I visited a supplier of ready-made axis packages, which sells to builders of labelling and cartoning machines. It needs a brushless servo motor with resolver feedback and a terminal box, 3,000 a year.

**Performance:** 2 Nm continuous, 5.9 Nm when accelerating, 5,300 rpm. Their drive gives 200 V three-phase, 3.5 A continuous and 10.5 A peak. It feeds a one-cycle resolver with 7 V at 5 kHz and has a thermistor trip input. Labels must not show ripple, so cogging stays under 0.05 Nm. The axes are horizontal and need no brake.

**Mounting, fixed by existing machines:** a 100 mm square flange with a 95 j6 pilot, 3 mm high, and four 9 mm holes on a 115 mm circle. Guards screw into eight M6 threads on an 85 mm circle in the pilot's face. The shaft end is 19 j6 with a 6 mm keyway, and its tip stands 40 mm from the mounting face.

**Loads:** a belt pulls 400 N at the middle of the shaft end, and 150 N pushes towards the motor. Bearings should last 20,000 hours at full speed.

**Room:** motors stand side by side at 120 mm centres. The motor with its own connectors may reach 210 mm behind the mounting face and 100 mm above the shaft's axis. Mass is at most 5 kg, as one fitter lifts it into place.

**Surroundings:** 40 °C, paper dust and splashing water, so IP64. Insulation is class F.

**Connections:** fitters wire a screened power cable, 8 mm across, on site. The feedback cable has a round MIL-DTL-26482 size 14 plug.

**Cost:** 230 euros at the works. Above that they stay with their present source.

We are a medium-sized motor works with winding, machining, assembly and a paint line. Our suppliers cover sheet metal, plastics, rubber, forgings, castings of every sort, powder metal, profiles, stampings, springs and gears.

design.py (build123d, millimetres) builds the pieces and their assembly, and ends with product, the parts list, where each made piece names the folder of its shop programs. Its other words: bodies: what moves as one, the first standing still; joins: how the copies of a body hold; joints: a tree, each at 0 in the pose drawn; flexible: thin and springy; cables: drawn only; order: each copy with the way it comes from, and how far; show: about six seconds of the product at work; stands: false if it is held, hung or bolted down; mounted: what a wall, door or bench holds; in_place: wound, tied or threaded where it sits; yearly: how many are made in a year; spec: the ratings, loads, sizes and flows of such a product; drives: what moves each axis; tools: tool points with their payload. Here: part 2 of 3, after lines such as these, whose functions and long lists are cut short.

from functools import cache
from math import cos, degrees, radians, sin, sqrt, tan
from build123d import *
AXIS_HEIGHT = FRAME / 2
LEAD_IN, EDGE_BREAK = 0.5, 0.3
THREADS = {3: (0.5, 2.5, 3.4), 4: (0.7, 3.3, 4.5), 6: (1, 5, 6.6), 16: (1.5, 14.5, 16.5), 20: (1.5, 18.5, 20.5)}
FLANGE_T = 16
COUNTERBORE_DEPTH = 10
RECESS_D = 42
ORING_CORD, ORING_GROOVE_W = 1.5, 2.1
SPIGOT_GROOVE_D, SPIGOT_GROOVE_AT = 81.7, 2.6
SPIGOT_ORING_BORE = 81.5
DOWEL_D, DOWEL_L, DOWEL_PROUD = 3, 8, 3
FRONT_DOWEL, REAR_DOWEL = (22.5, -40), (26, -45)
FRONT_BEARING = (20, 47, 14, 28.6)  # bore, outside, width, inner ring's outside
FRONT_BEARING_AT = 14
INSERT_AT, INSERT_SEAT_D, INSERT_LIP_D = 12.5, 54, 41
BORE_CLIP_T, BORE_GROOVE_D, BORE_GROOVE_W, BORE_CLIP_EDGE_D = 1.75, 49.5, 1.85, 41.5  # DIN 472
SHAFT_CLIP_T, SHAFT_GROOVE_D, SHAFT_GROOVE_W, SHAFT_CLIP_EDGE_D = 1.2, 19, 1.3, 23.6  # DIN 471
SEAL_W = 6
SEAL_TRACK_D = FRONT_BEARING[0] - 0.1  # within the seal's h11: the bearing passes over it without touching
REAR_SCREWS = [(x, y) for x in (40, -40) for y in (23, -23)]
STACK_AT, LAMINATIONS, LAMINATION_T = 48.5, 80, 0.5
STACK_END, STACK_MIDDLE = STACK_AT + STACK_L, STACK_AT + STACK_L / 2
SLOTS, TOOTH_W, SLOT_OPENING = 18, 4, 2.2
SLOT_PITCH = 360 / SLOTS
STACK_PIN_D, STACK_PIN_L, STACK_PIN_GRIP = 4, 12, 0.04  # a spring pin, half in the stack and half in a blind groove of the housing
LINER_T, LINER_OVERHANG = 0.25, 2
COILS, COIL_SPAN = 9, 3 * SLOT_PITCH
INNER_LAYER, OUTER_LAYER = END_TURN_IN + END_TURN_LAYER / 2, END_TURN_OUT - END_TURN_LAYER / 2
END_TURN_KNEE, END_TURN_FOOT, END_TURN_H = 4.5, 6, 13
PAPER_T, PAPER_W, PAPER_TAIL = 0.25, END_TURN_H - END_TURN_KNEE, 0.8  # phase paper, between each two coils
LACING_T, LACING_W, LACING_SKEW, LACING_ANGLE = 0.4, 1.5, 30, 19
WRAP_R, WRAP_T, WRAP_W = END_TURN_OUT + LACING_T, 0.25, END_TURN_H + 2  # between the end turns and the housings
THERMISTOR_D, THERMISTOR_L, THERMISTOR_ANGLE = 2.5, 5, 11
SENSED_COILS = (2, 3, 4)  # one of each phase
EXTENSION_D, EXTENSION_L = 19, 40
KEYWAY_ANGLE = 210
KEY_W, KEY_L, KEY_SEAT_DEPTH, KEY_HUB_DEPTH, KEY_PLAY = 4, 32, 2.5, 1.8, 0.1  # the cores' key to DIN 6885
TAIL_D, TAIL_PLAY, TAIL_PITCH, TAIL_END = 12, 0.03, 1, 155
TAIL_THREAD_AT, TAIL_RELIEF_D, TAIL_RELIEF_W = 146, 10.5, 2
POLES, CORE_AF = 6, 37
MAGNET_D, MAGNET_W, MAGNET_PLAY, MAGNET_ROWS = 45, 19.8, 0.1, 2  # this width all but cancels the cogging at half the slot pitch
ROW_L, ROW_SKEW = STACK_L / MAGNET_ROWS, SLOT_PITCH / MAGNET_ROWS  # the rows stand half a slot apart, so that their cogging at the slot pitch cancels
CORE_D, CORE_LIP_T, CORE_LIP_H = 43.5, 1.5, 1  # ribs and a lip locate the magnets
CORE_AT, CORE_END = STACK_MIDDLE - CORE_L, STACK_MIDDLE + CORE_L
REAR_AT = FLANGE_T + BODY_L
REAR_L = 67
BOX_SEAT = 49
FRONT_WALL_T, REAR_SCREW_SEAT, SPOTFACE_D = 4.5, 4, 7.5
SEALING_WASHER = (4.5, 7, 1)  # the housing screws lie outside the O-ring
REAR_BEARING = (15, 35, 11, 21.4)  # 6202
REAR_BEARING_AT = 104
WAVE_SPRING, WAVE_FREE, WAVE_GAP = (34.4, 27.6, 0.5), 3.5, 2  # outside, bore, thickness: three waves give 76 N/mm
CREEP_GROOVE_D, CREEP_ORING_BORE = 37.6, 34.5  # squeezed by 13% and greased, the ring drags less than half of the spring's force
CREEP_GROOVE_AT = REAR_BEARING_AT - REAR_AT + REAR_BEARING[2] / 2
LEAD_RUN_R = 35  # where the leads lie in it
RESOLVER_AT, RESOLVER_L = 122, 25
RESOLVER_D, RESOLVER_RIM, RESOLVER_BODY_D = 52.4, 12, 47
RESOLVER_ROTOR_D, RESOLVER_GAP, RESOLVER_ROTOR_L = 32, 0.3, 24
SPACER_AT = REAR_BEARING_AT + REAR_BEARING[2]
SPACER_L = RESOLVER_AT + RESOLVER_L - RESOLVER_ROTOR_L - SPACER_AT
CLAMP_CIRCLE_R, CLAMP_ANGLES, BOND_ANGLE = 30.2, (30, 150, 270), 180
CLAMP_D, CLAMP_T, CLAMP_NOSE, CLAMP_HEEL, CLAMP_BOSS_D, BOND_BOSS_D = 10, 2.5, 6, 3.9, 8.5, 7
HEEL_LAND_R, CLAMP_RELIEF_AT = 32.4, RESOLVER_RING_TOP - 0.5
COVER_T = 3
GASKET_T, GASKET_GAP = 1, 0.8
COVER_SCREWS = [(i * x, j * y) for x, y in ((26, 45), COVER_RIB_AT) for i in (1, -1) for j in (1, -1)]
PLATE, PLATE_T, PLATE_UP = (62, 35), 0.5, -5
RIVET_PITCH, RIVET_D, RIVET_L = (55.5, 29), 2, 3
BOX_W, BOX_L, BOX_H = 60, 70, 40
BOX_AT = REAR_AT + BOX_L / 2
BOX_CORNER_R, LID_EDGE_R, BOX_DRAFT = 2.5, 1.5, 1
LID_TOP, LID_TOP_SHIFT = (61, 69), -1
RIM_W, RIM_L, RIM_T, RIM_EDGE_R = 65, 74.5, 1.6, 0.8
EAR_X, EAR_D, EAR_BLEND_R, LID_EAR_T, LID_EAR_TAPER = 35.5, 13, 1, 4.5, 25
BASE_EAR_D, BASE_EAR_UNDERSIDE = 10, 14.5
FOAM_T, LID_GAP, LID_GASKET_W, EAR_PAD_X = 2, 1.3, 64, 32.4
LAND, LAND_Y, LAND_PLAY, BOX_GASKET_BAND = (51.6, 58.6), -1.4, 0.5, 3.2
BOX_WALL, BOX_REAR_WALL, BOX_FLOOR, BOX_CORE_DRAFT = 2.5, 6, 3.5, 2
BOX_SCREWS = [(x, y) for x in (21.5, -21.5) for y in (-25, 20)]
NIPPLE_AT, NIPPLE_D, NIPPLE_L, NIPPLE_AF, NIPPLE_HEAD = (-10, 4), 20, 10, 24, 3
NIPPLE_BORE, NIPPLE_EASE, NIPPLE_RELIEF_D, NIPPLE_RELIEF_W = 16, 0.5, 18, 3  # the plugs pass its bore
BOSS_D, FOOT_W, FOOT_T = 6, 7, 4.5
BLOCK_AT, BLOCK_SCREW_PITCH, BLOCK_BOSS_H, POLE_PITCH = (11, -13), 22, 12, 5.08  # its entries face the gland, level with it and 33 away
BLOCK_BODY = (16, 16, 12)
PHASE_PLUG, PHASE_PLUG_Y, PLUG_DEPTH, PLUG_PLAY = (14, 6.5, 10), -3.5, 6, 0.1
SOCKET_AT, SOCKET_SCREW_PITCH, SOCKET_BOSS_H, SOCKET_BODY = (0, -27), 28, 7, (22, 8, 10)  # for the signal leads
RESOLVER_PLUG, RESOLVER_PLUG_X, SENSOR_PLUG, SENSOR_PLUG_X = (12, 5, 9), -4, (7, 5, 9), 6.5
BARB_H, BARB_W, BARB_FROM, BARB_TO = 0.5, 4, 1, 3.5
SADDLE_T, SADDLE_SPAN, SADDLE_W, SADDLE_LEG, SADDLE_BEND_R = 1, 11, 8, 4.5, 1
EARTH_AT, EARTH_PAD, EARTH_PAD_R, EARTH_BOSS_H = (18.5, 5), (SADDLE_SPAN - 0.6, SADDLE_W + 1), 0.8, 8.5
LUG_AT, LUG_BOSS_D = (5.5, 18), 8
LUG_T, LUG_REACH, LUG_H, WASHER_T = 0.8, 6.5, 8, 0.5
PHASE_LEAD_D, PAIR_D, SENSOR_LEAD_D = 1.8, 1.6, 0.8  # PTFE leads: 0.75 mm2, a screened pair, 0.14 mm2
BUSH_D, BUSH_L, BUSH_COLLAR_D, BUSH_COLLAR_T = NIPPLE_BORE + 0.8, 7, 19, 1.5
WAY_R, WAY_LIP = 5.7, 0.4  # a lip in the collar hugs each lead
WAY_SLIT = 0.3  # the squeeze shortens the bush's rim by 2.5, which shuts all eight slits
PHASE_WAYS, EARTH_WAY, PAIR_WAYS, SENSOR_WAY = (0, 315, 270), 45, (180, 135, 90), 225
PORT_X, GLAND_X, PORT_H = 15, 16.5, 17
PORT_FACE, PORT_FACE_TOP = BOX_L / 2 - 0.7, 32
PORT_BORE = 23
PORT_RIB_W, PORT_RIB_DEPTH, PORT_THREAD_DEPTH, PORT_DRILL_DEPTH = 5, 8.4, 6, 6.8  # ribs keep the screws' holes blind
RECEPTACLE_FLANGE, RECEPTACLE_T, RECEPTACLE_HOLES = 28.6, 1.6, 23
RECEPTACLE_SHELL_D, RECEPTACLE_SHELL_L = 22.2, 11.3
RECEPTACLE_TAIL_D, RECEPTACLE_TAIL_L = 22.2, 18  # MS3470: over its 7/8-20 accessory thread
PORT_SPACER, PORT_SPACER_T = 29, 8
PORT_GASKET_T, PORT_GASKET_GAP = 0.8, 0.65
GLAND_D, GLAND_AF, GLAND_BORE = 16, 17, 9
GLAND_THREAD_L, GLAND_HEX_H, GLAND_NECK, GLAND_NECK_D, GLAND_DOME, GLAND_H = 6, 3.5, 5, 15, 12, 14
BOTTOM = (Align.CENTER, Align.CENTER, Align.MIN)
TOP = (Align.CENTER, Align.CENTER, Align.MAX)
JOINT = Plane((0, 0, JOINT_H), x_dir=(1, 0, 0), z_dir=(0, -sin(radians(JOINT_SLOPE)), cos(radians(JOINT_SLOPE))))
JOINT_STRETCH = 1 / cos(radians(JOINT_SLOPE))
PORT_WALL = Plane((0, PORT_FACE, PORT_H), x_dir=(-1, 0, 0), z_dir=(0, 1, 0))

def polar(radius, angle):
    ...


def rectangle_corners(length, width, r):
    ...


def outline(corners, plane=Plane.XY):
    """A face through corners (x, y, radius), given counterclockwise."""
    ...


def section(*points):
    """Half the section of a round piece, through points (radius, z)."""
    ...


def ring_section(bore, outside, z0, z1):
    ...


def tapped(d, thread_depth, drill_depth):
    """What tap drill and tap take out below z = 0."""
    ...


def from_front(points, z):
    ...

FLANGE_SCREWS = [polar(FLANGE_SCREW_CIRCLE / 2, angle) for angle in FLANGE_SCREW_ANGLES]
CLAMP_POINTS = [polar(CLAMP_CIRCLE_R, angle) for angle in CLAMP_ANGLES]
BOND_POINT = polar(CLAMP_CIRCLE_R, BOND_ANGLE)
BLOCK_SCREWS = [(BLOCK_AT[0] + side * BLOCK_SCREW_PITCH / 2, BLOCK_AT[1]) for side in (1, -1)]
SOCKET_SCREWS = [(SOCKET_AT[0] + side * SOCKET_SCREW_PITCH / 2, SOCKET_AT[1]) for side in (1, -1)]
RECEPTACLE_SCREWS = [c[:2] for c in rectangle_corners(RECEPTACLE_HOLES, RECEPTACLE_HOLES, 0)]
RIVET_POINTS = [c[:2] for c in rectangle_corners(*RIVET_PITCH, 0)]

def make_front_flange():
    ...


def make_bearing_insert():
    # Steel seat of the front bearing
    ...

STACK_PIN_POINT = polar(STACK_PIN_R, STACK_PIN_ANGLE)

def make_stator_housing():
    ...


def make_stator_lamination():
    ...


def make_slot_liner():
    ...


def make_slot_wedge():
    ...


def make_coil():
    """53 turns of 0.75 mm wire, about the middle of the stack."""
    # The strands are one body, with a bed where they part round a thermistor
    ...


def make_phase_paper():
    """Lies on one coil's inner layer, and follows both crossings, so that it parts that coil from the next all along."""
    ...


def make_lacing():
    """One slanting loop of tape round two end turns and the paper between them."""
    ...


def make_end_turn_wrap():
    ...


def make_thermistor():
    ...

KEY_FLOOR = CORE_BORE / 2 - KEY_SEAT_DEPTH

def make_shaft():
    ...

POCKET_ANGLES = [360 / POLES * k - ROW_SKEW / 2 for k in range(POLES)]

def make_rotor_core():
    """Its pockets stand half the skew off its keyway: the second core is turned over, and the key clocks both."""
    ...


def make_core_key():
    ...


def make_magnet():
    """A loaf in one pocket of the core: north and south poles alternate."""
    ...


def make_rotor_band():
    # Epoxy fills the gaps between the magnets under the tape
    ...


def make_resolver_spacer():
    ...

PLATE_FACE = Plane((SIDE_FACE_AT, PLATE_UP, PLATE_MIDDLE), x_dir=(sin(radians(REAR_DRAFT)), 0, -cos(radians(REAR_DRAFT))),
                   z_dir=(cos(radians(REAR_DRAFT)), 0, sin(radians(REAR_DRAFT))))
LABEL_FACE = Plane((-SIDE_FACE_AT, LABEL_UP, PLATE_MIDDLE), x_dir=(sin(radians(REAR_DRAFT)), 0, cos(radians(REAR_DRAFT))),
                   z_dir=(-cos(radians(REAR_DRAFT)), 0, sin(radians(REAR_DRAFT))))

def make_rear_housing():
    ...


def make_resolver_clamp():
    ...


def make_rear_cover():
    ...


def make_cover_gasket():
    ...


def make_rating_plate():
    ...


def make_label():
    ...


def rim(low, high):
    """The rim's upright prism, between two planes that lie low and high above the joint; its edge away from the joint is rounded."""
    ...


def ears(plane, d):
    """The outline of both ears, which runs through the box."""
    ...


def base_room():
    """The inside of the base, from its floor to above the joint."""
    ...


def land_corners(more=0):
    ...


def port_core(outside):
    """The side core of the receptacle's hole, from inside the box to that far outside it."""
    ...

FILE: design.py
@cache
def box_base_casting():
    """Pressure die casting, parted along the sloping joint."""
    with BuildPart() as casting:
        with BuildSketch():
            RectangleRounded(BOX_W - 0.6, BOX_L - 0.6, BOX_CORNER_R)
        extrude(amount=BOX_H, taper=-BOX_DRAFT)
        split(bisect_by=JOINT, keep=Keep.BOTTOM)
        loft([ears(Plane((0, 0.5, BASE_EAR_UNDERSIDE)), BASE_EAR_D), ears(JOINT, EAR_D)], ruled=True)
        fillet(casting.edges(Select.NEW), EAR_BLEND_R)
        add(rim(-RIM_T, 0))
        extrude(outline(land_corners()), -GASKET_GAP, taper=10)
        add([base_room(), port_core(BOX_WALL)], mode=Mode.SUBTRACT)
        # Bosses for terminal block, signal socket and bonding lug, the earth pad, and the cored hole of the nipple
        with BuildSketch(Plane.XY.offset(EARTH_BOSS_H)):
            with Locations(EARTH_AT):
                RectangleRounded(*EARTH_PAD, 1.5 * EARTH_PAD_R)
        extrude(amount=BOX_FLOOR - 1 - EARTH_BOSS_H, taper=-BOX_CORE_DRAFT)
        fillet(casting.edges(Select.LAST).filter_by_position(Axis.Z, EARTH_BOSS_H - 0.01, EARTH_BOSS_H + 0.01), EARTH_PAD_R)
        for points, d, top in ((BLOCK_SCREWS, BOSS_D, BLOCK_BOSS_H), (SOCKET_SCREWS, BOSS_D, SOCKET_BOSS_H), ([LUG_AT], LUG_BOSS_D, EARTH_BOSS_H)):
            with BuildSketch(Plane.XY.offset(top)):
                with Locations(*points):
                    Circle(d / 2)
            extrude(amount=BOX_FLOOR - 1 - top, taper=-3)
        with BuildSketch(Plane.XY.offset(-GASKET_GAP)):
            with Locations(NIPPLE_AT):
                Circle(THREADS[NIPPLE_D][2] / 2)
        extrude(amount=BOX_FLOOR + GASKET_GAP, taper=-3.5, mode=Mode.SUBTRACT)
    return casting.part


def make_box_base():
    with BuildPart() as base:
        add(box_base_casting())
        with Locations(*BOX_SCREWS):
            Hole(THREADS[4][2] / 2, BOX_FLOOR + 1)
        with Locations(*BLOCK_SCREWS, *SOCKET_SCREWS):
            Hole(3 / 2, BLOCK_BOSS_H + 1)
        with Locations(EARTH_AT, LUG_AT):
            Hole(4 / 2, EARTH_BOSS_H + 1)
        # Flat seat and holes for receptacle and gland
        with Locations((0, PORT_FACE, PORT_FACE_TOP)):
            Box(2 * BOX_W, 5, BOX_H, align=(Align.CENTER, Align.MIN, Align.MAX), mode=Mode.SUBTRACT)
        with Locations(PORT_WALL):
            with Locations((-GLAND_X, 0)):
                Hole(GLAND_D / 2, BOX_REAR_WALL + 0.5)
            with Locations((PORT_X, 0)):
                Hole(PORT_BORE / 2, PORT_RIB_DEPTH + 1)
                with Locations(*RECEPTACLE_SCREWS):
                    add(tapped(3, PORT_THREAD_DEPTH, PORT_DRILL_DEPTH), mode=Mode.SUBTRACT)
        with Locations(JOINT):
            with GridLocations(2 * EAR_X, 0, 2, 1):
                Hole(4 / 2, 12)
    return base.part


def lid_room():
    """The inside of the lid, from under its top to below the joint."""
    with BuildPart() as room:
        with BuildSketch(Plane.XY.offset(BOX_H - BOX_WALL)):
            with Locations((0, LID_TOP_SHIFT)):
                RectangleRounded(LID_TOP[0] - 2 * BOX_WALL - 1, LID_TOP[1] - 2 * BOX_WALL - 1, 2)
        extrude(amount=-BOX_H, taper=-BOX_CORE_DRAFT)
        fillet(room.edges().group_by(Axis.Z)[-1], 1)
    return room.part


@cache
def box_lid_casting():
    """Pressure die casting, parted along the sloping joint."""
    with BuildPart() as casting:
        with BuildSketch(Plane.XY.offset(BOX_H)):
            with Locations((0, LID_TOP_SHIFT)):
                RectangleRounded(*LID_TOP, BOX_CORNER_R)
        extrude(amount=-BOX_H, taper=-BOX_DRAFT)
        fillet(casting.edges().group_by(Axis.Z)[-1], LID_EDGE_R)
        split(bisect_by=JOINT.offset(LID_GAP), keep=Keep.TOP)
        extrude(ears(JOINT.offset(LID_GAP), EAR_D), LID_EAR_T, taper=LID_EAR_TAPER)
        fillet(casting.edges(Select.NEW), EAR_BLEND_R)
        add(rim(LID_GAP, LID_GAP + RIM_T))
        # Pads under the ears
        with BuildSketch(JOINT.offset(LID_GAP)) as pads:
            SlotCenterToCenter(2 * EAR_X, EAR_D - 1)
            Rectangle(2 * EAR_PAD_X, EAR_D, mode=Mode.SUBTRACT)
        extrude(pads.sketch, LID_GAP * JOINT_STRETCH, dir=(0, 0, -1))
        add(lid_room(), mode=Mode.SUBTRACT)
    return casting.part


def make_box_lid():
    with BuildPart() as lid:
        add(box_lid_casting())
        with Locations(JOINT):
            with GridLocations(2 * EAR_X, 0, 2, 1):
                Hole(THREADS[4][2] / 2, 8)
    return lid.part


LID_GASKET_WINDOW = rectangle_corners(BOX_W - 2 * BOX_WALL, (BOX_L - 2 * BOX_WALL) * JOINT_STRETCH, 2)
LID_GASKET_CORNERS = rectangle_corners(LID_GASKET_W, (RIM_L - 1) * JOINT_STRETCH, BOX_CORNER_R + 0.5)


def make_lid_gasket():
    with BuildPart() as gasket:
        extrude(outline(LID_GASKET_CORNERS), FOAM_T)
        extrude(outline(LID_GASKET_WINDOW), FOAM_T, mode=Mode.SUBTRACT)
    return gasket.part


BOX_GASKET_WINDOW, BOX_GASKET_CORNERS = land_corners(LAND_PLAY), land_corners(LAND_PLAY + BOX_GASKET_BAND)


def make_box_gasket():
    with BuildPart() as gasket:
        extrude(outline(BOX_GASKET_CORNERS), GASKET_T)
        extrude(outline(BOX_GASKET_WINDOW), GASKET_T, mode=Mode.SUBTRACT)
    return gasket.part


def make_lead_nipple():
    """M20 x 1.5, with eased mouths for the leads; its origin lies under the head."""
    out, bore, relief, ease = NIPPLE_D / 2, NIPPLE_BORE / 2, NIPPLE_RELIEF_D / 2, NIPPLE_EASE
    with BuildPart() as nipple:
        with BuildSketch():
            RegularPolygon(NIPPLE_AF / 2, 6, major_radius=False)
        extrude(amount=NIPPLE_HEAD)
        revolve(section((0, -NIPPLE_L), (out - 1, -NIPPLE_L), (out, 1 - NIPPLE_L), (out, -NIPPLE_RELIEF_W), (relief, -NIPPLE_RELIEF_W),
                        (relief, 0), (0, 0)), Axis.Z)
        revolve(section((0, -NIPPLE_L), (bore + ease, -NIPPLE_L), (bore, ease - NIPPLE_L), (bore, NIPPLE_HEAD - ease),
                        (bore + ease, NIPPLE_HEAD), (0, NIPPLE_HEAD)), Axis.Z, mode=Mode.SUBTRACT)
    return nipple.part


def make_lead_bush():
    """The leads are laid in through its slits with their plugs on, and the nipple closes it round them. Its origin lies under the collar."""
    out, collar, c = BUSH_D / 2, BUSH_COLLAR_D / 2, NIPPLE_EASE
    with BuildPart() as bush:
        revolve(section((0, -BUSH_L), (out - c, -BUSH_L), (out, c - BUSH_L), (out, 0), (collar, 0), (collar, BUSH_COLLAR_T), (0, BUSH_COLLAR_T)), Axis.Z)
        for ways, d in (([*PHASE_WAYS, EARTH_WAY], PHASE_LEAD_D), (PAIR_WAYS, PAIR_D), ([SENSOR_WAY], 2 * SENSOR_LEAD_D)):
            with Locations(*[Rot(0, 0, angle) * Pos(WAY_R, 0) for angle in ways]):
                Cylinder(d / 2, BUSH_L, align=TOP, mode=Mode.SUBTRACT)
                Hole(d / 2 - WAY_LIP)
                Box(collar, WAY_SLIT, 2 * BUSH_L, align=(Align.MIN, Align.CENTER, Align.CENTER), mode=Mode.SUBTRACT)
    return bush.part


def make_receptacle_spacer():
    with BuildPart() as spacer:
        extrude(outline(rectangle_corners(PORT_SPACER, PORT_SPACER, 1)), PORT_SPACER_T)
        Hole(PORT_BORE / 2)
        with Locations(*RECEPTACLE_SCREWS):
            Hole(THREADS[3][2] / 2)
    return spacer.part


def make_earth_clamp():
    """A saddle that traps the supply's earth wire between screw, pad and legs; its origin lies on its underside."""
    half, t, r = SADDLE_SPAN / 2, SADDLE_T, SADDLE_BEND_R
    with BuildPart() as saddle:
        with BuildSketch(Plane.XZ):
            add(outline([(half + t, t - SADDLE_LEG, 0), (half + t, t, r + t), (-half - t, t, r + t), (-half - t, t - SADDLE_LEG, 0),
                         (-half, t - SADDLE_LEG, 0), (-half, 0, r), (half, 0, r), (half, t - SADDLE_LEG, 0)]))
        extrude(amount=SADDLE_W / 2, both=True)
        Hole(THREADS[4][2] / 2)
    return saddle.part


# Bought parts

def make_cap_screw(d, length):
    """ISO 4762."""
    head, key = {3: (5.5, 2.5), 4: (7, 3)}[d]
    with BuildPart() as screw:
        Cylinder(head / 2, d, align=BOTTOM)
        chamfer(screw.edges().group_by(Axis.Z)[-1], d / 10)
        Cylinder(d / 2, length, align=TOP)
        with BuildSketch(Plane.XY.offset(d)):
            RegularPolygon(key / 2, 6, major_radius=False)
        extrude(amount=-0.55 * d, mode=Mode.SUBTRACT)
    return screw.part


def make_pan_screw(length):
    """ISO 7045 M3."""
    with BuildPart() as screw:
        Cylinder(2.8, 2.4, align=BOTTOM)
        fillet(screw.edges().group_by(Axis.Z)[-1], 1.3)
        Cylinder(1.5, length, align=TOP)
        with BuildSketch(Plane.XY.offset(2.4)):
            Rectangle(2.9, 0.7)
            Rectangle(0.7, 2.9)
        extrude(amount=-1.4, mode=Mode.SUBTRACT)
    return screw.part


def make_dowel():
    with BuildPart() as dowel:
        Cylinder(DOWEL_D / 2, DOWEL_L, align=BOTTOM)
        chamfer(dowel.edges().filter_by(GeomType.CIRCLE), 0.3)
    return dowel.part


def make_drive_rivet():
    with BuildPart() as rivet:
        Cylinder(1.75, 1.2, align=BOTTOM)
        fillet(rivet.edges().group_by(Axis.Z)[-1], 1.1)
        Cylinder(RIVET_D / 2, RIVET_L, align=TOP)
    return rivet.part


def make_resolver_nut():
    """ISO 4035 M12 x 1."""
    with BuildPart() as nut:
        with BuildSketch():
            RegularPolygon(9, 6, major_radius=False)
        extrude(amount=6)
        revolve(section((TAIL_D / 2, 0), (9, 0), (10.5, 1.1), (10.5, 4.9), (9, 6), (TAIL_D / 2, 6)), Axis.Z, mode=Mode.INTERSECT)
    return nut.part


def make_inner_ring(bearing):
    bore, _, width, shoulder = bearing
    with BuildPart() as ring:
        revolve(ring_section(bore, shoulder, 0, width), Axis.Z)
    return ring.part


def make_outer_ring(bearing):
    """With balls, cage and shields as one body."""
    _, outside, width, shoulder = bearing
    lip, land, out = shoulder / 2 + 0.3, 0.43 * outside, outside / 2
    with BuildPart() as ring:
        revolve(section((lip, 0.3), (land, 0.3), (land, 0), (out, 0), (out, width), (land, width), (land, width - 0.3), (lip, width - 0.3)), Axis.Z)
    return ring.part


def make_circlip(groove_d, free_edge_d, thickness):
    """Seated in its groove; the lugs stand on the free edge."""
    lug_r = free_edge_d / 2 + (0.4 if free_edge_d > groove_d else -0.4)
    with BuildPart() as clip:
        with BuildSketch():
            Circle(max(groove_d, free_edge_d) / 2)
            Circle(min(groove_d, free_edge_d) / 2, mode=Mode.SUBTRACT)
            lugs = [polar(lug_r, 90 + side * degrees(3.2 / lug_r)) for side in (1, -1)]
            with Locations(*lugs):
                Circle(1.8)
                Circle(0.9, mode=Mode.SUBTRACT)
            Rectangle(2.4, groove_d, align=(Align.CENTER, Align.MIN), mode=Mode.SUBTRACT)
        extrude(amount=thickness)
    return clip.part


def make_wave_spring():
    """Three waves with a gap, drawn 0.1 into the bearing and into the housing."""
    outside, bore, thick = WAVE_SPRING
    wide, middle = (outside - bore) / 2, (outside + bore) / 4
    rise = (WAVE_GAP - thick) / 2 + 0.1
    with BuildPart() as spring:
        for angle in range(35, 386, 10):
            x, y = polar(1, angle)
            with BuildSketch(Plane((middle * x, middle * y, WAVE_GAP / 2 + rise * cos(radians(3 * angle))), x_dir=(x, y, 0), z_dir=(-y, x, 0))):
                Rectangle(wide, thick)
        loft()
    return spring.part


def make_o_ring(bore):
    with BuildPart() as ring:
        Torus((bore + ORING_CORD) / 2, ORING_CORD / 2)
    return ring.part


def make_lip_seal():
    """DIN 3760 AS 20 x 42 x 6, with dust lip and main lip drawn 0.2 into the shaft."""
    # The grease between its lips is drawn as part of it
    lip, out = SEAL_TRACK_D / 2 - 0.2, RECESS_D / 2
    with BuildPart() as seal:
        revolve(section((lip, 0.8), (lip + 1, 0.4), (14, 0.4), (14.5, 0), (16.5, 0), (16.8, 0.5), (17.8, 0.5), (18.1, 0), (out, 0), (out, SEAL_W - 0.5),
                        (out - 0.3, SEAL_W), (out - 2, SEAL_W), (out - 2, 2), (13, 2), (13, 5.2), (lip + 1, 5.2), (lip, 4.2)), Axis.Z)
    return seal.part


def make_resolver_stator():
    bore = RESOLVER_ROTOR_D / 2 + RESOLVER_GAP
    with BuildPart() as stator:
        revolve(section((bore, 0), (RESOLVER_D / 2 - LEAD_IN, 0), (RESOLVER_D / 2, LEAD_IN), (RESOLVER_D / 2, RESOLVER_RIM), (RESOLVER_BODY_D / 2, RESOLVER_RIM),
                        (RESOLVER_BODY_D / 2, RESOLVER_L - 1), (RESOLVER_BODY_D / 2 - 1, RESOLVER_L), (bore, RESOLVER_L)), Axis.Z)
    return stator.part


def make_resolver_rotor():
    with BuildPart() as rotor:
        revolve(ring_section(TAIL_D, RESOLVER_ROTOR_D, 0, RESOLVER_ROTOR_L), Axis.Z)
        chamfer(rotor.edges().filter_by(GeomType.CIRCLE), 0.3)
    return rotor.part


def keyed_outline(plug, play=0):
    """A plug's section, with one corner cut as its key."""
    x, y = (plug[0] + play) / 2, (plug[1] + play) / 2
    return [(x, -y, 0), (x, y - 2, 0), (x - 2, y, 0), (-x, y, 0), (-x, -y, 0)]


def socket_room(plug):
    """What a plug takes out below z = 0, with the window for its barb."""
    with BuildPart() as room:
        extrude(outline(keyed_outline(plug, PLUG_PLAY)), -PLUG_DEPTH)
        with Locations((0, 0, -PLUG_DEPTH)):
            Box(BARB_W + 0.6, plug[1], BARB_TO + 0.1, align=(Align.CENTER, Align.MAX, Align.MIN))
    return room.part


def footed_body(body, screw_pitch):
    with BuildPart() as housing:
        with BuildSketch():
            SlotOverall(screw_pitch + BOSS_D, FOOT_W)
        extrude(amount=FOOT_T)
        Box(*body, align=BOTTOM)
        with GridLocations(screw_pitch, 0, 2, 1):
            Hole(THREADS[3][2] / 2)
    return housing.part


def make_terminal_block():
    """Three poles U, V, W: a keyed socket for the motor's leads, and screw clamps for the supply cable."""
    _, deep, high = BLOCK_BODY
    with BuildPart() as block:
        add(footed_body(BLOCK_BODY, BLOCK_SCREW_PITCH))
        with Locations((0, PHASE_PLUG_Y, high)):
            add(socket_room(PHASE_PLUG), mode=Mode.SUBTRACT)
        with Locations((0, deep / 4, high)):
            with GridLocations(POLE_PITCH, 0, 3, 1):
                Hole(1.8, 2.5)
        with Locations(Plane((0, deep / 2, PORT_H - BLOCK_BOSS_H), z_dir=(0, 1, 0), x_dir=(1, 0, 0))):
            with GridLocations(POLE_PITCH, 0, 3, 1):
                Box(3, 3, 12, mode=Mode.SUBTRACT)
    return block.part


def make_signal_socket():
    """Two keyed sockets, for resolver and thermistors; its leads run to the receptacle."""
    with BuildPart() as socket:
        add(footed_body(SOCKET_BODY, SOCKET_SCREW_PITCH))
        for plug, x in ((RESOLVER_PLUG, RESOLVER_PLUG_X), (SENSOR_PLUG, SENSOR_PLUG_X)):
            with Locations((x, 0, SOCKET_BODY[2])):
                add(socket_room(plug), mode=Mode.SUBTRACT)
    return socket.part


def make_plug(size):
    face = -size[1] / 2
    with BuildPart() as plug:
        extrude(outline(keyed_outline(size)), size[2])
        chamfer(plug.edges().group_by(Axis.Z)[0], LEAD_IN)
        with BuildSketch(Plane.YZ):
            Polygon((face, BARB_FROM), (face, BARB_TO), (face - BARB_H, BARB_TO - BARB_H / 2), align=None)
        extrude(amount=BARB_W / 2, both=True)
    return plug.part


def make_receptacle():
    """Box-mounting receptacle with bayonet pins, and crimp contacts that release from behind; its origin lies under its flange."""
    mouth = RECEPTACLE_T + RECEPTACLE_SHELL_L
    with BuildPart() as receptacle:
        extrude(outline(rectangle_corners(RECEPTACLE_FLANGE, RECEPTACLE_FLANGE, 2.5)), RECEPTACLE_T)
        with Locations(*RECEPTACLE_SCREWS):
            Hole(1.6)
        Cylinder(RECEPTACLE_SHELL_D / 2, mouth, align=BOTTOM)
        with PolarLocations(RECEPTACLE_SHELL_D / 2, 3, 90):
            with Locations((0, 0, mouth - 3)):
                Cylinder(1, 2.4, rotation=(0, 90, 0))
        with Locations((0, 0, mouth)):
            Hole(RECEPTACLE_SHELL_D / 2 - 2, 8)
        with BuildSketch(Plane.XY.offset(mouth - 8)):
            with PolarLocations(5.5, 8):
                Circle(0.5)
            with PolarLocations(2.4, 4, 45):
                Circle(0.8)
        extrude(amount=6)
        Cylinder(RECEPTACLE_TAIL_D / 2, RECEPTACLE_TAIL_L, align=TOP)
    return receptacle.part


def make_receptacle_gasket():
    with BuildPart() as gasket:
        extrude(outline(rectangle_corners(RECEPTACLE_FLANGE, RECEPTACLE_FLANGE, 2.5)), PORT_GASKET_T)
        Hole(PORT_BORE / 2)
        with Locations(*RECEPTACLE_SCREWS):
            Hole(THREADS[3][2] / 2)
    return gasket.part


def make_cable_gland():
    # With its sealing ring, the spring that grips the cable's screen, and the blanking plug that shuts it until then, as one body
    neck = GLAND_NECK_D / 2
    with BuildPart() as gland:
        revolve(section((0, -GLAND_THREAD_L), (GLAND_D / 2, -GLAND_THREAD_L), (GLAND_D / 2, 0), (neck, 0), (neck, GLAND_NECK),
                        (GLAND_AF / 2 - EDGE_BREAK, GLAND_DOME), (neck - 1, GLAND_H), (0, GLAND_H)), Axis.Z)
        for low, high in ((0, GLAND_HEX_H), (GLAND_NECK, GLAND_DOME)):
            with BuildSketch(Plane.XY.offset(low)):
                RegularPolygon(GLAND_AF / 2, 6, major_radius=False)
            extrude(amount=high - low)
        with Locations((0, 0, GLAND_H), Location((0, 0, -GLAND_THREAD_L), (180, 0, 0))):
            Cylinder(GLAND_BORE / 2, GLAND_THREAD_L, align=TOP, mode=Mode.SUBTRACT)
    return gland.part


def make_washer(bore, outside, thickness):
    with BuildPart() as washer:
        revolve(ring_section(bore, outside, 0, thickness), Axis.Z)
    return washer.part


def make_stack_pin():
    """ISO 8752, as it lies closed in its hole."""
    # Its slit is left out
    with BuildPart() as pin:
        revolve(ring_section(STACK_PIN_D - 1.6, STACK_PIN_D + STACK_PIN_GRIP, 0, STACK_PIN_L), Axis.Z)
    return pin.part


def make_ring_lug(screw):
    """An angled ring lug: its barrel stands upright on the +X side."""
    with BuildPart() as lug:
        with BuildSketch():
            Circle(screw / 2 + 1.7)
            Rectangle(LUG_REACH, 3.4, align=(Align.MIN, Align.CENTER))
            Circle(screw / 2 + 0.15, mode=Mode.SUBTRACT)
        extrude(amount=LUG_T)
        with Locations((LUG_REACH, 0)):
            Cylinder(1.7, LUG_H, align=BOTTOM)
    return lug.part


# Places

def station(z):
    """The frame of a round piece whose origin lies z behind the mounting face."""
    return Location(Plane((0, z, AXIS_HEIGHT), x_dir=(-1, 0, 0), z_dir=(0, 1, 0)))


def spun(angle):
    return Rot(0, 0, angle)


COIL_END = STACK_END + END_TURN_H
COIL_ANGLES = [2 * SLOT_PITCH * k - SLOT_PITCH / 2 for k in range(COILS)]
SLOT_ANGLES = [SLOT_PITCH * k for k in range(SLOTS)]
PAPER_PLACES = [station(z) * spun(angle) for z in (STACK_AT - END_TURN_H + PAPER_W / 2, COIL_END - PAPER_W / 2) for angle in COIL_ANGLES]
THERMISTOR_ANGLES = [COIL_ANGLES[k] + THERMISTOR_ANGLE for k in SENSED_COILS]
CORE_PLACES = [station(CORE_AT) * spun(KEYWAY_ANGLE), station(CORE_END) * spun(KEYWAY_ANGLE) * Rot(180, 0, 0)]
MAGNET_PLACES = [core * spun(angle) * Pos(0, 0, CORE_LIP_T) for core in CORE_PLACES for angle in POCKET_ANGLES]
SQUEEZE = (GASKET_T - GASKET_GAP) / 2
COVER_AT = REAR_AT + REAR_L + GASKET_GAP
CLAMP_AT = RESOLVER_AT + RESOLVER_RIM
BOND_AT = REAR_AT + CLAMP_RELIEF_AT
BOX = Pos(0, BOX_AT, AXIS_HEIGHT + BOX_SEAT + GASKET_GAP)
PORT = BOX * Location(PORT_WALL) * Pos(PORT_X, 0)
RECEPTACLE_AT = 2 * PORT_GASKET_GAP + PORT_SPACER_T
CONTACTS_AT = PORT * Pos(0, 0, RECEPTACLE_AT - RECEPTACLE_TAIL_L) * Rot(180, 0, 0)
PHASE_PLUG_AT = BOX * Pos(BLOCK_AT[0], BLOCK_AT[1] + PHASE_PLUG_Y, BLOCK_BOSS_H + BLOCK_BODY[2] - PLUG_DEPTH)
SOCKET = BOX * Pos(*SOCKET_AT, SOCKET_BOSS_H)
RESOLVER_PLUG_AT, SENSOR_PLUG_AT = [SOCKET * Pos(x, 0, SOCKET_BODY[2] - PLUG_DEPTH) for x in (RESOLVER_PLUG_X, SENSOR_PLUG_X)]
EARTH_CLAMP_AT = BOX * Pos(*EARTH_AT, EARTH_BOSS_H)
EARTH_LUG_AT = BOX * Pos(*LUG_AT, EARTH_BOSS_H) * spun(90)
EARTH_WASHER_PLACES = [EARTH_CLAMP_AT * Pos(0, 0, SADDLE_T), EARTH_LUG_AT * Pos(0, 0, LUG_T)]
BOND_LUG_AT = station(BOND_AT) * Pos(*BOND_POINT) * spun(115)
PLATE_AT = station(REAR_AT) * Location(PLATE_FACE)

if __name__ == "__main__":
    lamination, liner, wedge = make_stator_lamination(), make_slot_liner(), make_slot_wedge()
    coil, lacing, magnet = make_coil(), make_lacing(), make_magnet()
    paper, wrap, thermistor = make_phase_paper(), make_end_turn_wrap(), make_thermistor()
    spigot_ring, dowel, clamp = make_o_ring(SPIGOT_ORING_BORE), make_dowel(), make_resolver_clamp()
    port_gasket, rivet = make_receptacle_gasket(), make_drive_rivet()
    core, sealing_washer, earth_washer = make_rotor_core(), make_washer(*SEALING_WASHER), make_washer(4.3, 9, WASHER_T)
    m4x16, m4x12, m4x10, m3x8 = make_cap_screw(4, 16), make_cap_screw(4, 12), make_cap_screw(4, 10), make_cap_screw(3, 8)
    pan10, pan16 = make_pan_screw(10), make_pan_screw(16)
    assembly = Compound(children=[
        station(0) * make_front_flange(),  # Front flange-1
        station(INSERT_AT) * make_bearing_insert(),  # Bearing insert-1
        station(INSERT_AT - SEAL_W) * make_lip_seal(),  # Lip seal-1
        station(FRONT_BEARING_AT) * make_outer_ring(FRONT_BEARING),  # Front bearing outer ring-1
        station(FRONT_BEARING_AT) * make_inner_ring(FRONT_BEARING),  # Front bearing inner ring-1
        station(FRONT_BEARING_AT + FRONT_BEARING[2]) * make_circlip(BORE_GROOVE_D, BORE_CLIP_EDGE_D, BORE_CLIP_T),  # Bore circlip-1
        station(FRONT_BEARING_AT - SHAFT_CLIP_T) * make_circlip(SHAFT_GROOVE_D, SHAFT_CLIP_EDGE_D, SHAFT_CLIP_T),  # Shaft circlip-1
        *[station(COUNTERBORE_DEPTH) * place * m4x16 for place in from_front(FLANGE_SCREWS, 0)],  # Flange screw
        station(FLANGE_T) * make_stator_housing(),  # Stator housing-1
        *[station(z) * spigot_ring for z in (FLANGE_T + SPIGOT_GROOVE_AT, REAR_AT - SPIGOT_GROOVE_AT)],  # Housing O-ring
        station(FLANGE_T - DOWEL_PROUD) * Pos(*FRONT_DOWEL) * dowel,  # Dowel-1
        station(REAR_AT + DOWEL_PROUD - DOWEL_L) * Pos(*REAR_DOWEL) * dowel,  # Dowel-2
        *[station(STACK_AT + k * LAMINATION_T) * lamination for k in range(LAMINATIONS)],  # Stator lamination
        station(STACK_END - STACK_PIN_L) * Pos(*STACK_PIN_POINT) * make_stack_pin(),  # Stack pin-1
        *[station(STACK_AT - LINER_OVERHANG) * spun(angle) * liner for angle in SLOT_ANGLES],  # Slot liner

        *[station(STACK_AT - LINER_OVERHANG) * spun(angle) * wedge for angle in SLOT_ANGLES],  # Slot wedge
        *[station(STACK_MIDDLE) * spun(angle) * coil for angle in COIL_ANGLES],  # Coil
        *[place * paper for place in PAPER_PLACES],  # Phase paper
        *[place * lacing for place in PAPER_PLACES],  # Lacing
        *[station(z) * wrap for z in (STACK_AT - WRAP_W, STACK_END)],  # End-turn wrap
        *[station(COIL_END) * spun(angle) * Pos(INNER_LAYER, 0) * thermistor for angle in THERMISTOR_ANGLES],  # Thermistor
        station(0) * spun(KEYWAY_ANGLE) * make_shaft(),  # Shaft-1
        station(STACK_MIDDLE) * spun(KEYWAY_ANGLE) * Pos(KEY_FLOOR, 0) * make_core_key(),  # Core key-1
        *[place * core for place in CORE_PLACES],  # Rotor core
        *[place * magnet for place in MAGNET_PLACES],  # Magnet
        station(CORE_AT + CORE_LIP_T) * make_rotor_band(),  # Rotor band-1
        station(REAR_BEARING_AT) * make_outer_ring(REAR_BEARING),  # Rear bearing outer ring-1
        station(REAR_BEARING_AT) * make_inner_ring(REAR_BEARING),  # Rear bearing inner ring-1
        station(REAR_AT + CREEP_GROOVE_AT) * make_o_ring(CREEP_ORING_BORE),  # Bearing O-ring-1
        station(SPACER_AT) * make_wave_spring(),  # Wave spring-1
        station(REAR_AT) * make_rear_housing(),  # Rear housing-1
        *[station(REAR_AT + REAR_SCREW_SEAT) * Pos(*point) * sealing_washer for point in REAR_SCREWS],  # Sealing washer
        *[station(REAR_AT + REAR_SCREW_SEAT + SEALING_WASHER[2]) * Pos(*point) * m4x12 for point in REAR_SCREWS],  # Housing screw
        station(SPACER_AT) * make_resolver_spacer(),  # Resolver spacer-1
        station(SPACER_AT + SPACER_L) * make_resolver_rotor(),  # Resolver rotor-1
        station(RESOLVER_AT) * make_resolver_stator(),  # Resolver stator-1
        station(RESOLVER_AT + RESOLVER_L) * make_resolver_nut(),  # Resolver nut-1
        *[station(CLAMP_AT) * spun(angle) * Pos(CLAMP_CIRCLE_R, 0) * clamp for angle in CLAMP_ANGLES],  # Resolver clamp
        *[station(CLAMP_AT + CLAMP_T) * Pos(*point) * m3x8 for point in CLAMP_POINTS],  # Clamp screw
        BOND_LUG_AT * make_ring_lug(3),  # Bonding lug-1
        BOND_LUG_AT * Pos(0, 0, LUG_T) * make_washer(3.2, 7, WASHER_T),  # Bonding washer-1
        BOND_LUG_AT * Pos(0, 0, LUG_T + WASHER_T) * m3x8,  # Bonding screw-1
        station(REAR_AT + REAR_L - SQUEEZE) * make_cover_gasket(),  # Cover gasket-1
        station(COVER_AT) * make_rear_cover(),  # Rear cover-1
        *[station(COVER_AT + COVER_T) * Pos(*point) * pan10 for point in COVER_SCREWS],  # Cover screw
        PLATE_AT * make_rating_plate(),  # Rating plate-1
        *[PLATE_AT * Pos(*point, PLATE_T) * rivet for point in RIVET_POINTS],  # Drive rivet
        station(REAR_AT) * Location(LABEL_FACE) * make_label(),  # Label-1
        BOX * Pos(0, 0, SQUEEZE - GASKET_T) * make_box_gasket(),  # Box gasket-1
        BOX * make_box_base(),  # Box base-1
        *[BOX * Pos(*point, BOX_FLOOR) * m4x10 for point in BOX_SCREWS],  # Box screw
        BOX * Pos(*NIPPLE_AT, BOX_FLOOR) * make_lead_nipple(),  # Lead nipple-1
        BOX * Pos(*NIPPLE_AT, BOX_FLOOR + NIPPLE_HEAD) * make_lead_bush(),  # Lead bush-1
        BOX * Pos(*BLOCK_AT, BLOCK_BOSS_H) * make_terminal_block(),  # Terminal block-1
        SOCKET * make_signal_socket(),  # Signal socket-1
        *[BOX * Pos(*point, z + FOOT_T) * pan10 for points, z in ((BLOCK_SCREWS, BLOCK_BOSS_H), (SOCKET_SCREWS, SOCKET_BOSS_H)) for point in points],  # Block screw
        PHASE_PLUG_AT * make_plug(PHASE_PLUG),  # Phase plug-1
        RESOLVER_PLUG_AT * make_plug(RESOLVER_PLUG),  # Resolver plug-1
        SENSOR_PLUG_AT * make_plug(SENSOR_PLUG),  # Thermistor plug-1
        EARTH_LUG_AT * make_ring_lug(4),  # Earth lug-1
        EARTH_CLAMP_AT * make_earth_clamp(),  # Earth clamp-1
        *[place * earth_washer for place in EARTH_WASHER_PLACES],  # Earth washer
        *[place * Pos(0, 0, WASHER_T) * m4x10 for place in EARTH_WASHER_PLACES],  # Earth screw
        BOX * Location(PORT_WALL) * Pos(-GLAND_X, 0) * spun(30) * make_cable_gland(),  # Cable gland-1
        *[PORT * Pos(0, 0, z + (PORT_GASKET_GAP - PORT_GASKET_T) / 2) * port_gasket for z in (0, PORT_GASKET_GAP + PORT_SPACER_T)],  # Receptacle gasket
        PORT * Pos(0, 0, PORT_GASKET_GAP) * make_receptacle_spacer(),  # Receptacle spacer-1
        PORT * Pos(0, 0, RECEPTACLE_AT) * make_receptacle(),  # Receptacle-1
        *[PORT * Pos(*point, RECEPTACLE_AT + RECEPTACLE_T) * pan16 for point in RECEPTACLE_SCREWS],  # Receptacle screw
        BOX * Location(JOINT) * Pos(0, 0, LID_GAP - FOAM_T) * make_lid_gasket(),  # Lid gasket-1
        BOX * make_box_lid(),  # Box lid-1
        *[BOX * Location(JOINT) * Pos(x, 0, LID_GAP + LID_EAR_T) * m4x12 for x in (EAR_X, -EAR_X)],  # Lid screw
    ])


# Leads

def in_motor(x, y, z):
    return (station(z) * Pos(x, y)).position


def around(radius, angle, z):
    return in_motor(*polar(radius, angle), z)


def in_box(x, y, z):
    return (BOX * Pos(x, y, z)).position


def lead(d, finish, *corners):
    """A lead along straights, with bends of a little over three diameters."""
    path = FilletPolyline(*corners, radius=3.2 * d) if len(corners) > 2 else Line(*corners)
    wire = Wire(path.edges())
    steps = max(2, round(wire.length / (2.5 * d)))
    places = [(wire.position_at(k / steps), wire.tangent_at(k / steps)) for k in range(steps + 1)]
    return {"d": d, "finish": finish, "through": [["frame", [round(v, 2) for v in p], [round(v, 3) for v in t]] for p, t in places]}


def up_the_nipple(way, low, top, aside=0):
    """The two corners of a lead's rise through the bush: low above the motor's axis, and top above the box's underside."""
    x, y = polar(WAY_R, way)
    head = in_box(NIPPLE_AT[0] + x + aside, NIPPLE_AT[1] + y, top)
    return Vector(head.X, head.Y, AXIS_HEIGHT + low), head


def down_to(head, plug_at, plug, x):
    """The last two corners of a lead that enters a plug from above."""
    pin = (plug_at * Pos(x, 0, plug[2])).position
    return Vector(pin.X, pin.Y, head.Z), pin


def phase_lead(finish, angle, pole):
    foot, head = up_the_nipple(PHASE_WAYS[1 - pole], LEAD_RUN_R + 1, 34.2)
    return lead(PHASE_LEAD_D, finish, around(OUTER_LAYER, angle, COIL_END), around(LEAD_RUN_R, angle, COIL_END + 12), foot, head,
                *down_to(head, PHASE_PLUG_AT, PHASE_PLUG, pole * POLE_PITCH))


def resolver_pair(finish, k):
    foot, head = up_the_nipple(PAIR_WAYS[k], 0, 26 + 2 * k)
    start = foot + Vector(0, 0, sqrt(RESOLVER_BODY_D**2 / 4 - foot.X**2))
    return lead(PAIR_D, finish, start, head, in_box(-16 + 2 * k, -6, 26 + 2 * k), *down_to(head, RESOLVER_PLUG_AT, RESOLVER_PLUG, 3.5 * (k - 1)))


def over_thermistor(k, side, lift):
    """A point above one of a thermistor's two wires."""
    return around(INNER_LAYER + side * 0.6, THERMISTOR_ANGLES[k], COIL_END + lift)


def thermistor_link(a, b, side):
    """The three beads lie in series."""
    start, end, lift = THERMISTOR_ANGLES[a], THERMISTOR_ANGLES[b], 3.2
    steps = round(abs(end - start) / 13)
    arc = [around(INNER_LAYER - 1.5 + side, start + (end - start) * k / steps, COIL_END + lift) for k in range(1, steps)]
    return lead(SENSOR_LEAD_D, "white plastic", over_thermistor(a, side, 0), over_thermistor(a, side, lift), *arc,
                over_thermistor(b, -1 if b == 1 else side, lift), over_thermistor(b, -1 if b == 1 else side, 0))


def thermistor_lead(k):
    foot, head = up_the_nipple(SENSOR_WAY, 32 + k, 25.5, (k - 0.5) * SENSOR_LEAD_D)
    angle = (THERMISTOR_ANGLES[0], 108)[k]
    return lead(SENSOR_LEAD_D, "white plastic", over_thermistor(k, 1, 0), over_thermistor(k, 1, 4.5), around(32, angle, COIL_END + 11),
                around(32.5, angle, COIL_END + 20), foot, head, *down_to(head, SENSOR_PLUG_AT, SENSOR_PLUG, 2 * k - 1))


def socket_lead(d, finish, x, lane, column, row):
    """From the signal socket along the box's left wall to a contact of the receptacle."""
    start, pin = (SOCKET * Pos(x, SOCKET_BODY[1] / 2, 3)).position, (CONTACTS_AT * Pos(column, row)).position
    stagger = (lane + 25) / 2
    return lead(d, finish, start, start + Vector(0, 3 + stagger, 0), in_box(lane, stagger - 8, 13), in_box(lane, 10, 13), pin - Vector(0, 5, 0), pin)


def coil_link(start, end, radii):
    """A sleeved wire that lies on the rear end turns, from one coil to another."""
    steps, d = 6, 1
    lift = [d / 2 - 0.1] + [d / 2 + LACING_T + 0.1] * (steps - 1) + [d / 2 - 0.1]
    points = [around(radii[0] + (radii[1] - radii[0]) * k / steps, start + (end - start) * k / steps, COIL_END + lift[k]) for k in range(steps + 1)]
    return lead(d, "#d8c27a plastic", *points)


def bonding_lead():
    start, end = [(lug * Pos(LUG_REACH, 0, LUG_H)).position for lug in (BOND_LUG_AT, EARTH_LUG_AT)]
    foot, head = up_the_nipple(EARTH_WAY, LEAD_RUN_R, 23)
    back = start.Y + 8
    return lead(PHASE_LEAD_D, "#7fb02a plastic", start, Vector(start.X, back, start.Z), Vector(foot.X + 9, back, foot.Z), foot, head,
                Vector(end.X, end.Y, head.Z), end)


def copies(name, count):
    return [f"{name}-{k}" for k in range(1, count + 1)]


def put(names, way, travel):
    return {"put": [names] if isinstance(names, str) else names, "from": list(way), "travel": travel}


def outward(place):
    return [round(v, 4) for v in Plane(place).y_dir]


FRONT, REAR, UP, LEFT, RIGHT = (0, -1, 0), (0, 1, 0), (0, 0, 1), (-1, 0, 0), (1, 0, 0)
SQUARE_TO_JOINT, SQUARE_TO_PLATE = tuple(JOINT.z_dir), (-PLATE_FACE.z_dir.X, PLATE_FACE.z_dir.Z, 0)
STACK, LINERS, WEDGES = copies("Stator lamination", LAMINATIONS), copies("Slot liner", SLOTS), copies("Slot wedge", SLOTS)
WINDING, LACINGS, PAPERS = copies("Coil", COILS), copies("Lacing", 2 * COILS), copies("Phase paper", 2 * COILS)
WRAPS, THERMISTORS = copies("End-turn wrap", 2), copies("Thermistor", len(SENSED_COILS))
PLUGS = {"Phase plug-1": "Terminal block-1", "Resolver plug-1": "Signal socket-1", "Thermistor plug-1": "Signal socket-1"}
NIPPLE_MOUTH = Vector(-NIPPLE_AT[0], BOX_SEAT, BOX_AT + NIPPLE_AT[1] - REAR_AT)
CORES, MAGNETS = copies("Rotor core", MAGNET_ROWS), copies("Magnet", POLES * MAGNET_ROWS)
BLACK = "#17191e paint"
PAIR_FINISHES = ["#b03030 plastic", "#c8a820 plastic", "#3050a0 plastic"]
RESOLVER = "frameless resolver size 21, 1 speed, 7 V 5 kHz 40 mA, ratio 0.5"


def thread(male, d, pitch, start, end):
    return {"male": male, "d": d, "pitch": pitch, "from": list(start), "to": list(end)}


product = {
    "name": "Brushless servo motor, 100 mm frame, 2 Nm, 5300 rpm",
    "yearly": 3000,
    "pieces": {
        "Front flange": {"folder": "front_flange", "material": "aluminium A356", "finish": BLACK},
        "Bearing insert": {"folder": "bearing_insert", "material": "steel C45", "finish": "steel"},
        "Stator housing": {"folder": "stator_housing", "material": "aluminium 6063-T6", "finish": BLACK},
        "Stator lamination": {"folder": "stator_lamination", "material": "electrical steel M400-50A", "finish": "steel"},
        "Slot liner": {"folder": "slot_liner", "material": "PET", "finish": "#e9e2c8 plastic"},
        "Slot wedge": {"folder": "slot_wedge", "material": "PET", "finish": "#e9e2c8 plastic"},
        "Shaft": {"folder": "shaft", "material": "steel C45", "finish": "steel",
                  "threads": [thread(True, TAIL_D, TAIL_PITCH, (0, 0, TAIL_THREAD_AT), (0, 0, TAIL_END))]},
        "Rotor core": {"folder": "rotor_core", "material": "sintered steel", "finish": "steel"},
        "Resolver spacer": {"folder": "resolver_spacer", "material": "free-cutting steel 11SMnPb30", "finish": "steel"},
        "Rear housing": {"folder": "rear_housing", "material": "aluminium A380", "finish": BLACK,
                         "threads": [thread(False, NIPPLE_D, 1.5, NIPPLE_MOUTH, NIPPLE_MOUTH - Vector(0, 6, 0))]},
        "Resolver clamp": {"folder": "resolver_clamp", "material": "structural steel S355", "finish": "zinc steel"},
        "Rear cover": {"folder": "rear_cover", "material": "aluminium 5052-H32", "finish": BLACK},
        "Cover gasket": {"folder": "cover_gasket", "material": "rubber NBR", "finish": "black rubber"},
        "Rating plate": {"folder": "rating_plate", "material": "aluminium 1050-H14", "finish": "aluminium"},
        "Label": {"folder": "label", "material": "PET", "finish": "#b8b29a plastic"},
        "Box gasket": {"folder": "box_gasket", "material": "rubber NBR", "finish": "black rubber"},
        "Box base": {"folder": "box_base", "material": "aluminium A380", "finish": BLACK},
        # Closed-cell EPDM with an adhesive back
        "Lid gasket": {"folder": "lid_gasket", "material": "foam", "finish": "black rubber"},
        "Box lid": {"folder": "box_lid", "material": "aluminium A380", "finish": BLACK},
        "Lead nipple": {"folder": "lead_nipple", "material": "brass C360", "finish": "brass",
                        "threads": [thread(True, NIPPLE_D, 1.5, (0, 0, -NIPPLE_RELIEF_W), (0, 0, -NIPPLE_L))]},
        "Lead bush": {"folder": "lead_bush", "material": "rubber NBR", "finish": "black rubber"},
        "Receptacle spacer": {"folder": "receptacle_spacer", "material": "aluminium 6063-T6", "finish": BLACK},
        "Earth clamp": {"folder": "earth_clamp", "material": "brass C260", "finish": "brass"},
        "Coil": {"bought": "enamelled copper winding wire 0.75 mm class 180, 9.8 m for one motor coil of 53 turns, 0.38 ohm",
                 "material": "copper", "finish": "copper", "grams": 39},
        # Lacing is of polyester, phase paper and wraps of aramid, the rotor's band of glass and epoxy, and the magnets of sintered Sm2Co17
        "Lacing": {"bought": "polyester lacing cord 1.5 x 0.4", "material": "fabric", "finish": "#e0cf8e plastic", "grams": 0.1},
        "Phase paper": {"bought": f"aramid insulating tape class H, {PAPER_W} x {PAPER_T}, off the roll", "material": "fabric", "finish": "#efe8d0 plastic", "grams": 0.05},
        "End-turn wrap": {"bought": f"aramid insulating tape class H, {WRAP_W} x {WRAP_T}, off the roll", "material": "fabric", "finish": "#efe8d0 plastic", "grams": 0.9},
        "Thermistor": {"bought": "bead of a triple PTC thermistor DIN 44082, 145 C, 2.5 V", "finish": "blue plastic", "grams": 0.1},
        "Magnet": {"bought": f"samarium-cobalt Sm2Co17 loaf magnet {MAGNET_W} x {ROW_L:g} x {(MAGNET_D - CORE_AF) / 2:g}",
                   "material": "steel", "finish": "blackened steel", "grams": 10.8},
        "Core key": {"bought": f"parallel key DIN 6885 A {KEY_W} x {KEY_W} x {KEY_L}", "material": "steel", "finish": "steel", "grams": 3.9},
        "Rotor band": {"bought": "glass-fibre banding tape in epoxy, 0.3 thick", "material": "fabric", "finish": "#b9b06a plastic", "grams": 3},
        # Both bearings are 2Z C3, greased for life
        "Front bearing outer ring": {"bought": "BEARING 6204"},
        "Front bearing inner ring": {"bought": "BEARING 6204"},
        "Rear bearing outer ring": {"bought": "BEARING 6202"},
        "Rear bearing inner ring": {"bought": "BEARING 6202"},
        "Bore circlip": {"bought": "circlip DIN 472 47 x 1.75", "material": "spring steel", "finish": "blackened steel", "grams": 7.5, "flexible": True},
        "Shaft circlip": {"bought": "circlip DIN 471 20 x 1.2", "material": "spring steel", "finish": "blackened steel", "grams": 1.3, "flexible": True},
        "Wave spring": {"bought": f"wave spring washer {' x '.join(map(str, WAVE_SPRING))}, {WAVE_FREE} mm free, 115 N at {WAVE_GAP} mm",
                        "material": "spring steel", "finish": "blackened steel", "grams": 1.3, "flexible": True},
        "Lip seal": {"bought": "shaft seal DIN 3760 AS 20 x 42 x 6 FKM", "material": "rubber FKM", "finish": "#2a2220 rubber", "grams": 11},
        "Housing O-ring": {"bought": f"ORING {SPIGOT_ORING_BORE}x{ORING_CORD}"},
        "Bearing O-ring": {"bought": f"ORING {CREEP_ORING_BORE}x{ORING_CORD}"},
        "Resolver stator": {"bought": RESOLVER, "material": "steel", "finish": "steel", "grams": 165},
        "Resolver rotor": {"bought": RESOLVER, "material": "steel", "finish": "steel", "grams": 95},
        "Resolver nut": {"bought": "ISO4035 M12x1"},
        "Dowel": {"bought": f"ISO2338 {DOWEL_D}x{DOWEL_L}"},
        "Stack pin": {"bought": f"slotted spring pin ISO 8752 {STACK_PIN_D} x {STACK_PIN_L}", "material": "spring steel", "finish": "blackened steel", "grams": 0.7},
        "Flange screw": {"bought": "ISO4762 M4x16 with locking patch", "finish": "blackened steel"},
        "Housing screw": {"bought": "ISO4762 M4x12 with locking patch", "finish": "blackened steel"},
        "Sealing washer": {"bought": "bonded sealing washer M4, 4.5 x 7 x 1, steel with NBR lip", "material": "steel", "finish": "zinc steel", "grams": 0.15},
        "Clamp screw": {"bought": "ISO4762 M3x8 with locking patch"},
        "Bonding screw": {"bought": "ISO4762 M3x8"},
        "Bonding washer": {"bought": "spring washer DIN 137 A M3, pressed flat", "material": "spring steel", "finish": "zinc steel", "grams": 0.1},
        "Cover screw": {"bought": "ISO7045 M3x10 with locking patch", "finish": "blackened steel"},
        "Box screw": {"bought": "ISO4762 M4x10 with locking patch"},
        "Block screw": {"bought": "ISO7045 M3x10 with locking patch"},
        "Earth screw": {"bought": "ISO4762 M4x10"},
        "Earth washer": {"bought": "spring washer DIN 137 A M4, pressed flat", "material": "spring steel", "finish": "zinc steel", "grams": 0.15},
        "Receptacle screw": {"bought": "ISO7045 M3x16 with locking patch", "finish": "blackened steel"},
        "Lid screw": {"bought": "ISO4762 M4x12 with locking patch", "finish": "blackened steel"},
        "Drive rivet": {"bought": "grooved drive rivet DIN 1476 2 x 3", "material": "brass", "finish": "brass", "grams": 0.15},
        "Terminal block": {"bought": "terminal block with keyed socket, 3 poles, 5.08 pitch, 320 V 12 A", "material": "PA6", "finish": "#3c8a4e plastic", "grams": 8},
        "Phase plug": {"bought": "keyed crimp plug with catch, 3 poles, 5.08 pitch, 320 V 12 A", "material": "PA6", "finish": "#3c8a4e plastic", "grams": 2},
        "Signal socket": {"bought": "panel connector with two keyed sockets, 10 and 2 poles, 2 mm pitch, 50 V 2 A", "material": "PA6", "finish": "white plastic", "grams": 3},
        "Resolver plug": {"bought": "keyed crimp plug with catch, 10 poles, 2 mm pitch, 50 V 2 A", "material": "PA6", "finish": "white plastic", "grams": 1},
        "Thermistor plug": {"bought": "keyed crimp plug with catch, 2 poles, 2 mm pitch, 50 V 2 A", "material": "PA6", "finish": "white plastic", "grams": 0.5},
        "Receptacle": {"bought": "round connector MIL-DTL-26482 series 2, receptacle MS3470 14-12, 12 crimp pins, 7.5 A",
                       "material": "aluminium", "finish": "#55574a paint", "grams": 20},
        "Receptacle gasket": {"bought": "flange gasket for size 14 receptacles, 0.8 thick", "material": "rubber CR", "finish": "black rubber", "grams": 0.5},
        "Cable gland": {"bought": "compact EMC cable gland M16 x 1.5 with screen contact, nickel-plated brass, for cables of 7 to 10, IP68",
                        "material": "brass", "finish": "nickel", "grams": 18, "threads": [thread(True, GLAND_D, 1.5, (0, 0, 0), (0, 0, -GLAND_THREAD_L))]},
        "Earth lug": {"bought": "angled ring terminal M4, 1 mm2, tinned copper", "material": "copper", "finish": "zinc steel", "grams": 0.8},
        "Bonding lug": {"bought": "angled ring terminal M3, 1 mm2, tinned copper", "material": "copper", "finish": "zinc steel", "grams": 0.7},
    },
    "bodies": {
        "frame": ["Front flange-1"],
        "rotor": ["Shaft-1", "Core key-1", *CORES, *MAGNETS, "Rotor band-1", "Front bearing inner ring-1", "Rear bearing inner ring-1",
                  "Shaft circlip-1", "Resolver spacer-1", "Resolver rotor-1", "Resolver nut-1"],
    },
    "joins": [
        ["Bearing insert-1", "Front flange-1", "press"],
        ["Lip seal-1", "Front flange-1", "press"],
        ["Bore circlip-1", "Bearing insert-1", "snap"],
        ["Shaft circlip-1", "Shaft-1", "snap"],
        ["Front bearing inner ring-1", "Shaft-1", "press"],
        ["Rear bearing inner ring-1", "Shaft-1", "press"],
        # The O-ring only keeps the outer ring from creeping round: it still floats on the wave spring
        ["Bearing O-ring-1", "Rear bearing outer ring-1", "press"],
        ["Core key-1", "Shaft-1", "press"],
        *[[name, "Shaft-1", "press"] for name in CORES],
        *[[name, CORES[k // POLES], "glue"] for k, name in enumerate(MAGNETS)],
        *[["Rotor band-1", name, "glue"] for name in MAGNETS],
        *[[name, "Stator housing-1", "press"] for name in copies("Dowel", 2)],
        # The stack is TIG welded along its notches, and shrunk into the heated housing, which grips it up to 130 C;
        # a film of retaining compound for 200 C, which is not drawn
        *[[a, b, "weld"] for a, b in zip(STACK, STACK[1:])],
        *[[name, "Stator housing-1", "press"] for name in STACK],
        ["Stack pin-1", "Stator housing-1", "press"],
        # Impregnating varnish, which is not drawn, bonds coils, insulation and thermistors
        *[[name, STACK[LAMINATIONS // 2], "glue"] for name in LINERS],
        *[[wedge, liner, "glue"] for wedge, liner in zip(WEDGES, LINERS)],
        *[[name, LINERS[(2 * k + 1) % SLOTS], "glue"] for k, name in enumerate(WINDING)],
        *[[name, WINDING[k % COILS], "tie"] for k, name in enumerate(LACINGS)],
        *[[name, WINDING[k % COILS], "glue"] for k, name in enumerate(PAPERS)],
        *[[name, LACINGS[k * COILS], "glue"] for k, name in enumerate(WRAPS)],
        *[[name, WINDING[k], "glue"] for name, k in zip(THERMISTORS, SENSED_COILS)],
        ["Lead bush-1", "Lead nipple-1", "press"],
        ["Lid gasket-1", "Box lid-1", "glue"],
        # Thread-locking adhesive, as the shaft reverses
        ["Resolver nut-1", "Shaft-1", "glue"],
        ["Label-1", "Rear housing-1", "glue"],
        *[[name, "Rear housing-1", "press"] for name in copies("Drive rivet", 4)],
        *[[plug, socket, "snap"] for plug, socket in PLUGS.items()],
    ],
    "joints": [{"name": "shaft", "type": "hinge", "on": "frame", "moves": "rotor", "at": [0, 0, AXIS_HEIGHT], "axis": [0, 1, 0]}],
    # Direct drive: 0.57 Nm/A, so 2 Nm at 3.5 A and 5.9 Nm at 10.5 A; 5300 rpm is 31800 degrees a second
    "drives": [{"joint": "shaft", "by": ["Coil-1", "Magnet-1"], "rated": 2, "peak": 5.9, "speed": 31800, "brake": False}],
    "tools": [{"on": "Shaft-1", "at": [0, -EXTENSION_L / 2, AXIS_HEIGHT], "payload_kg": 2}],
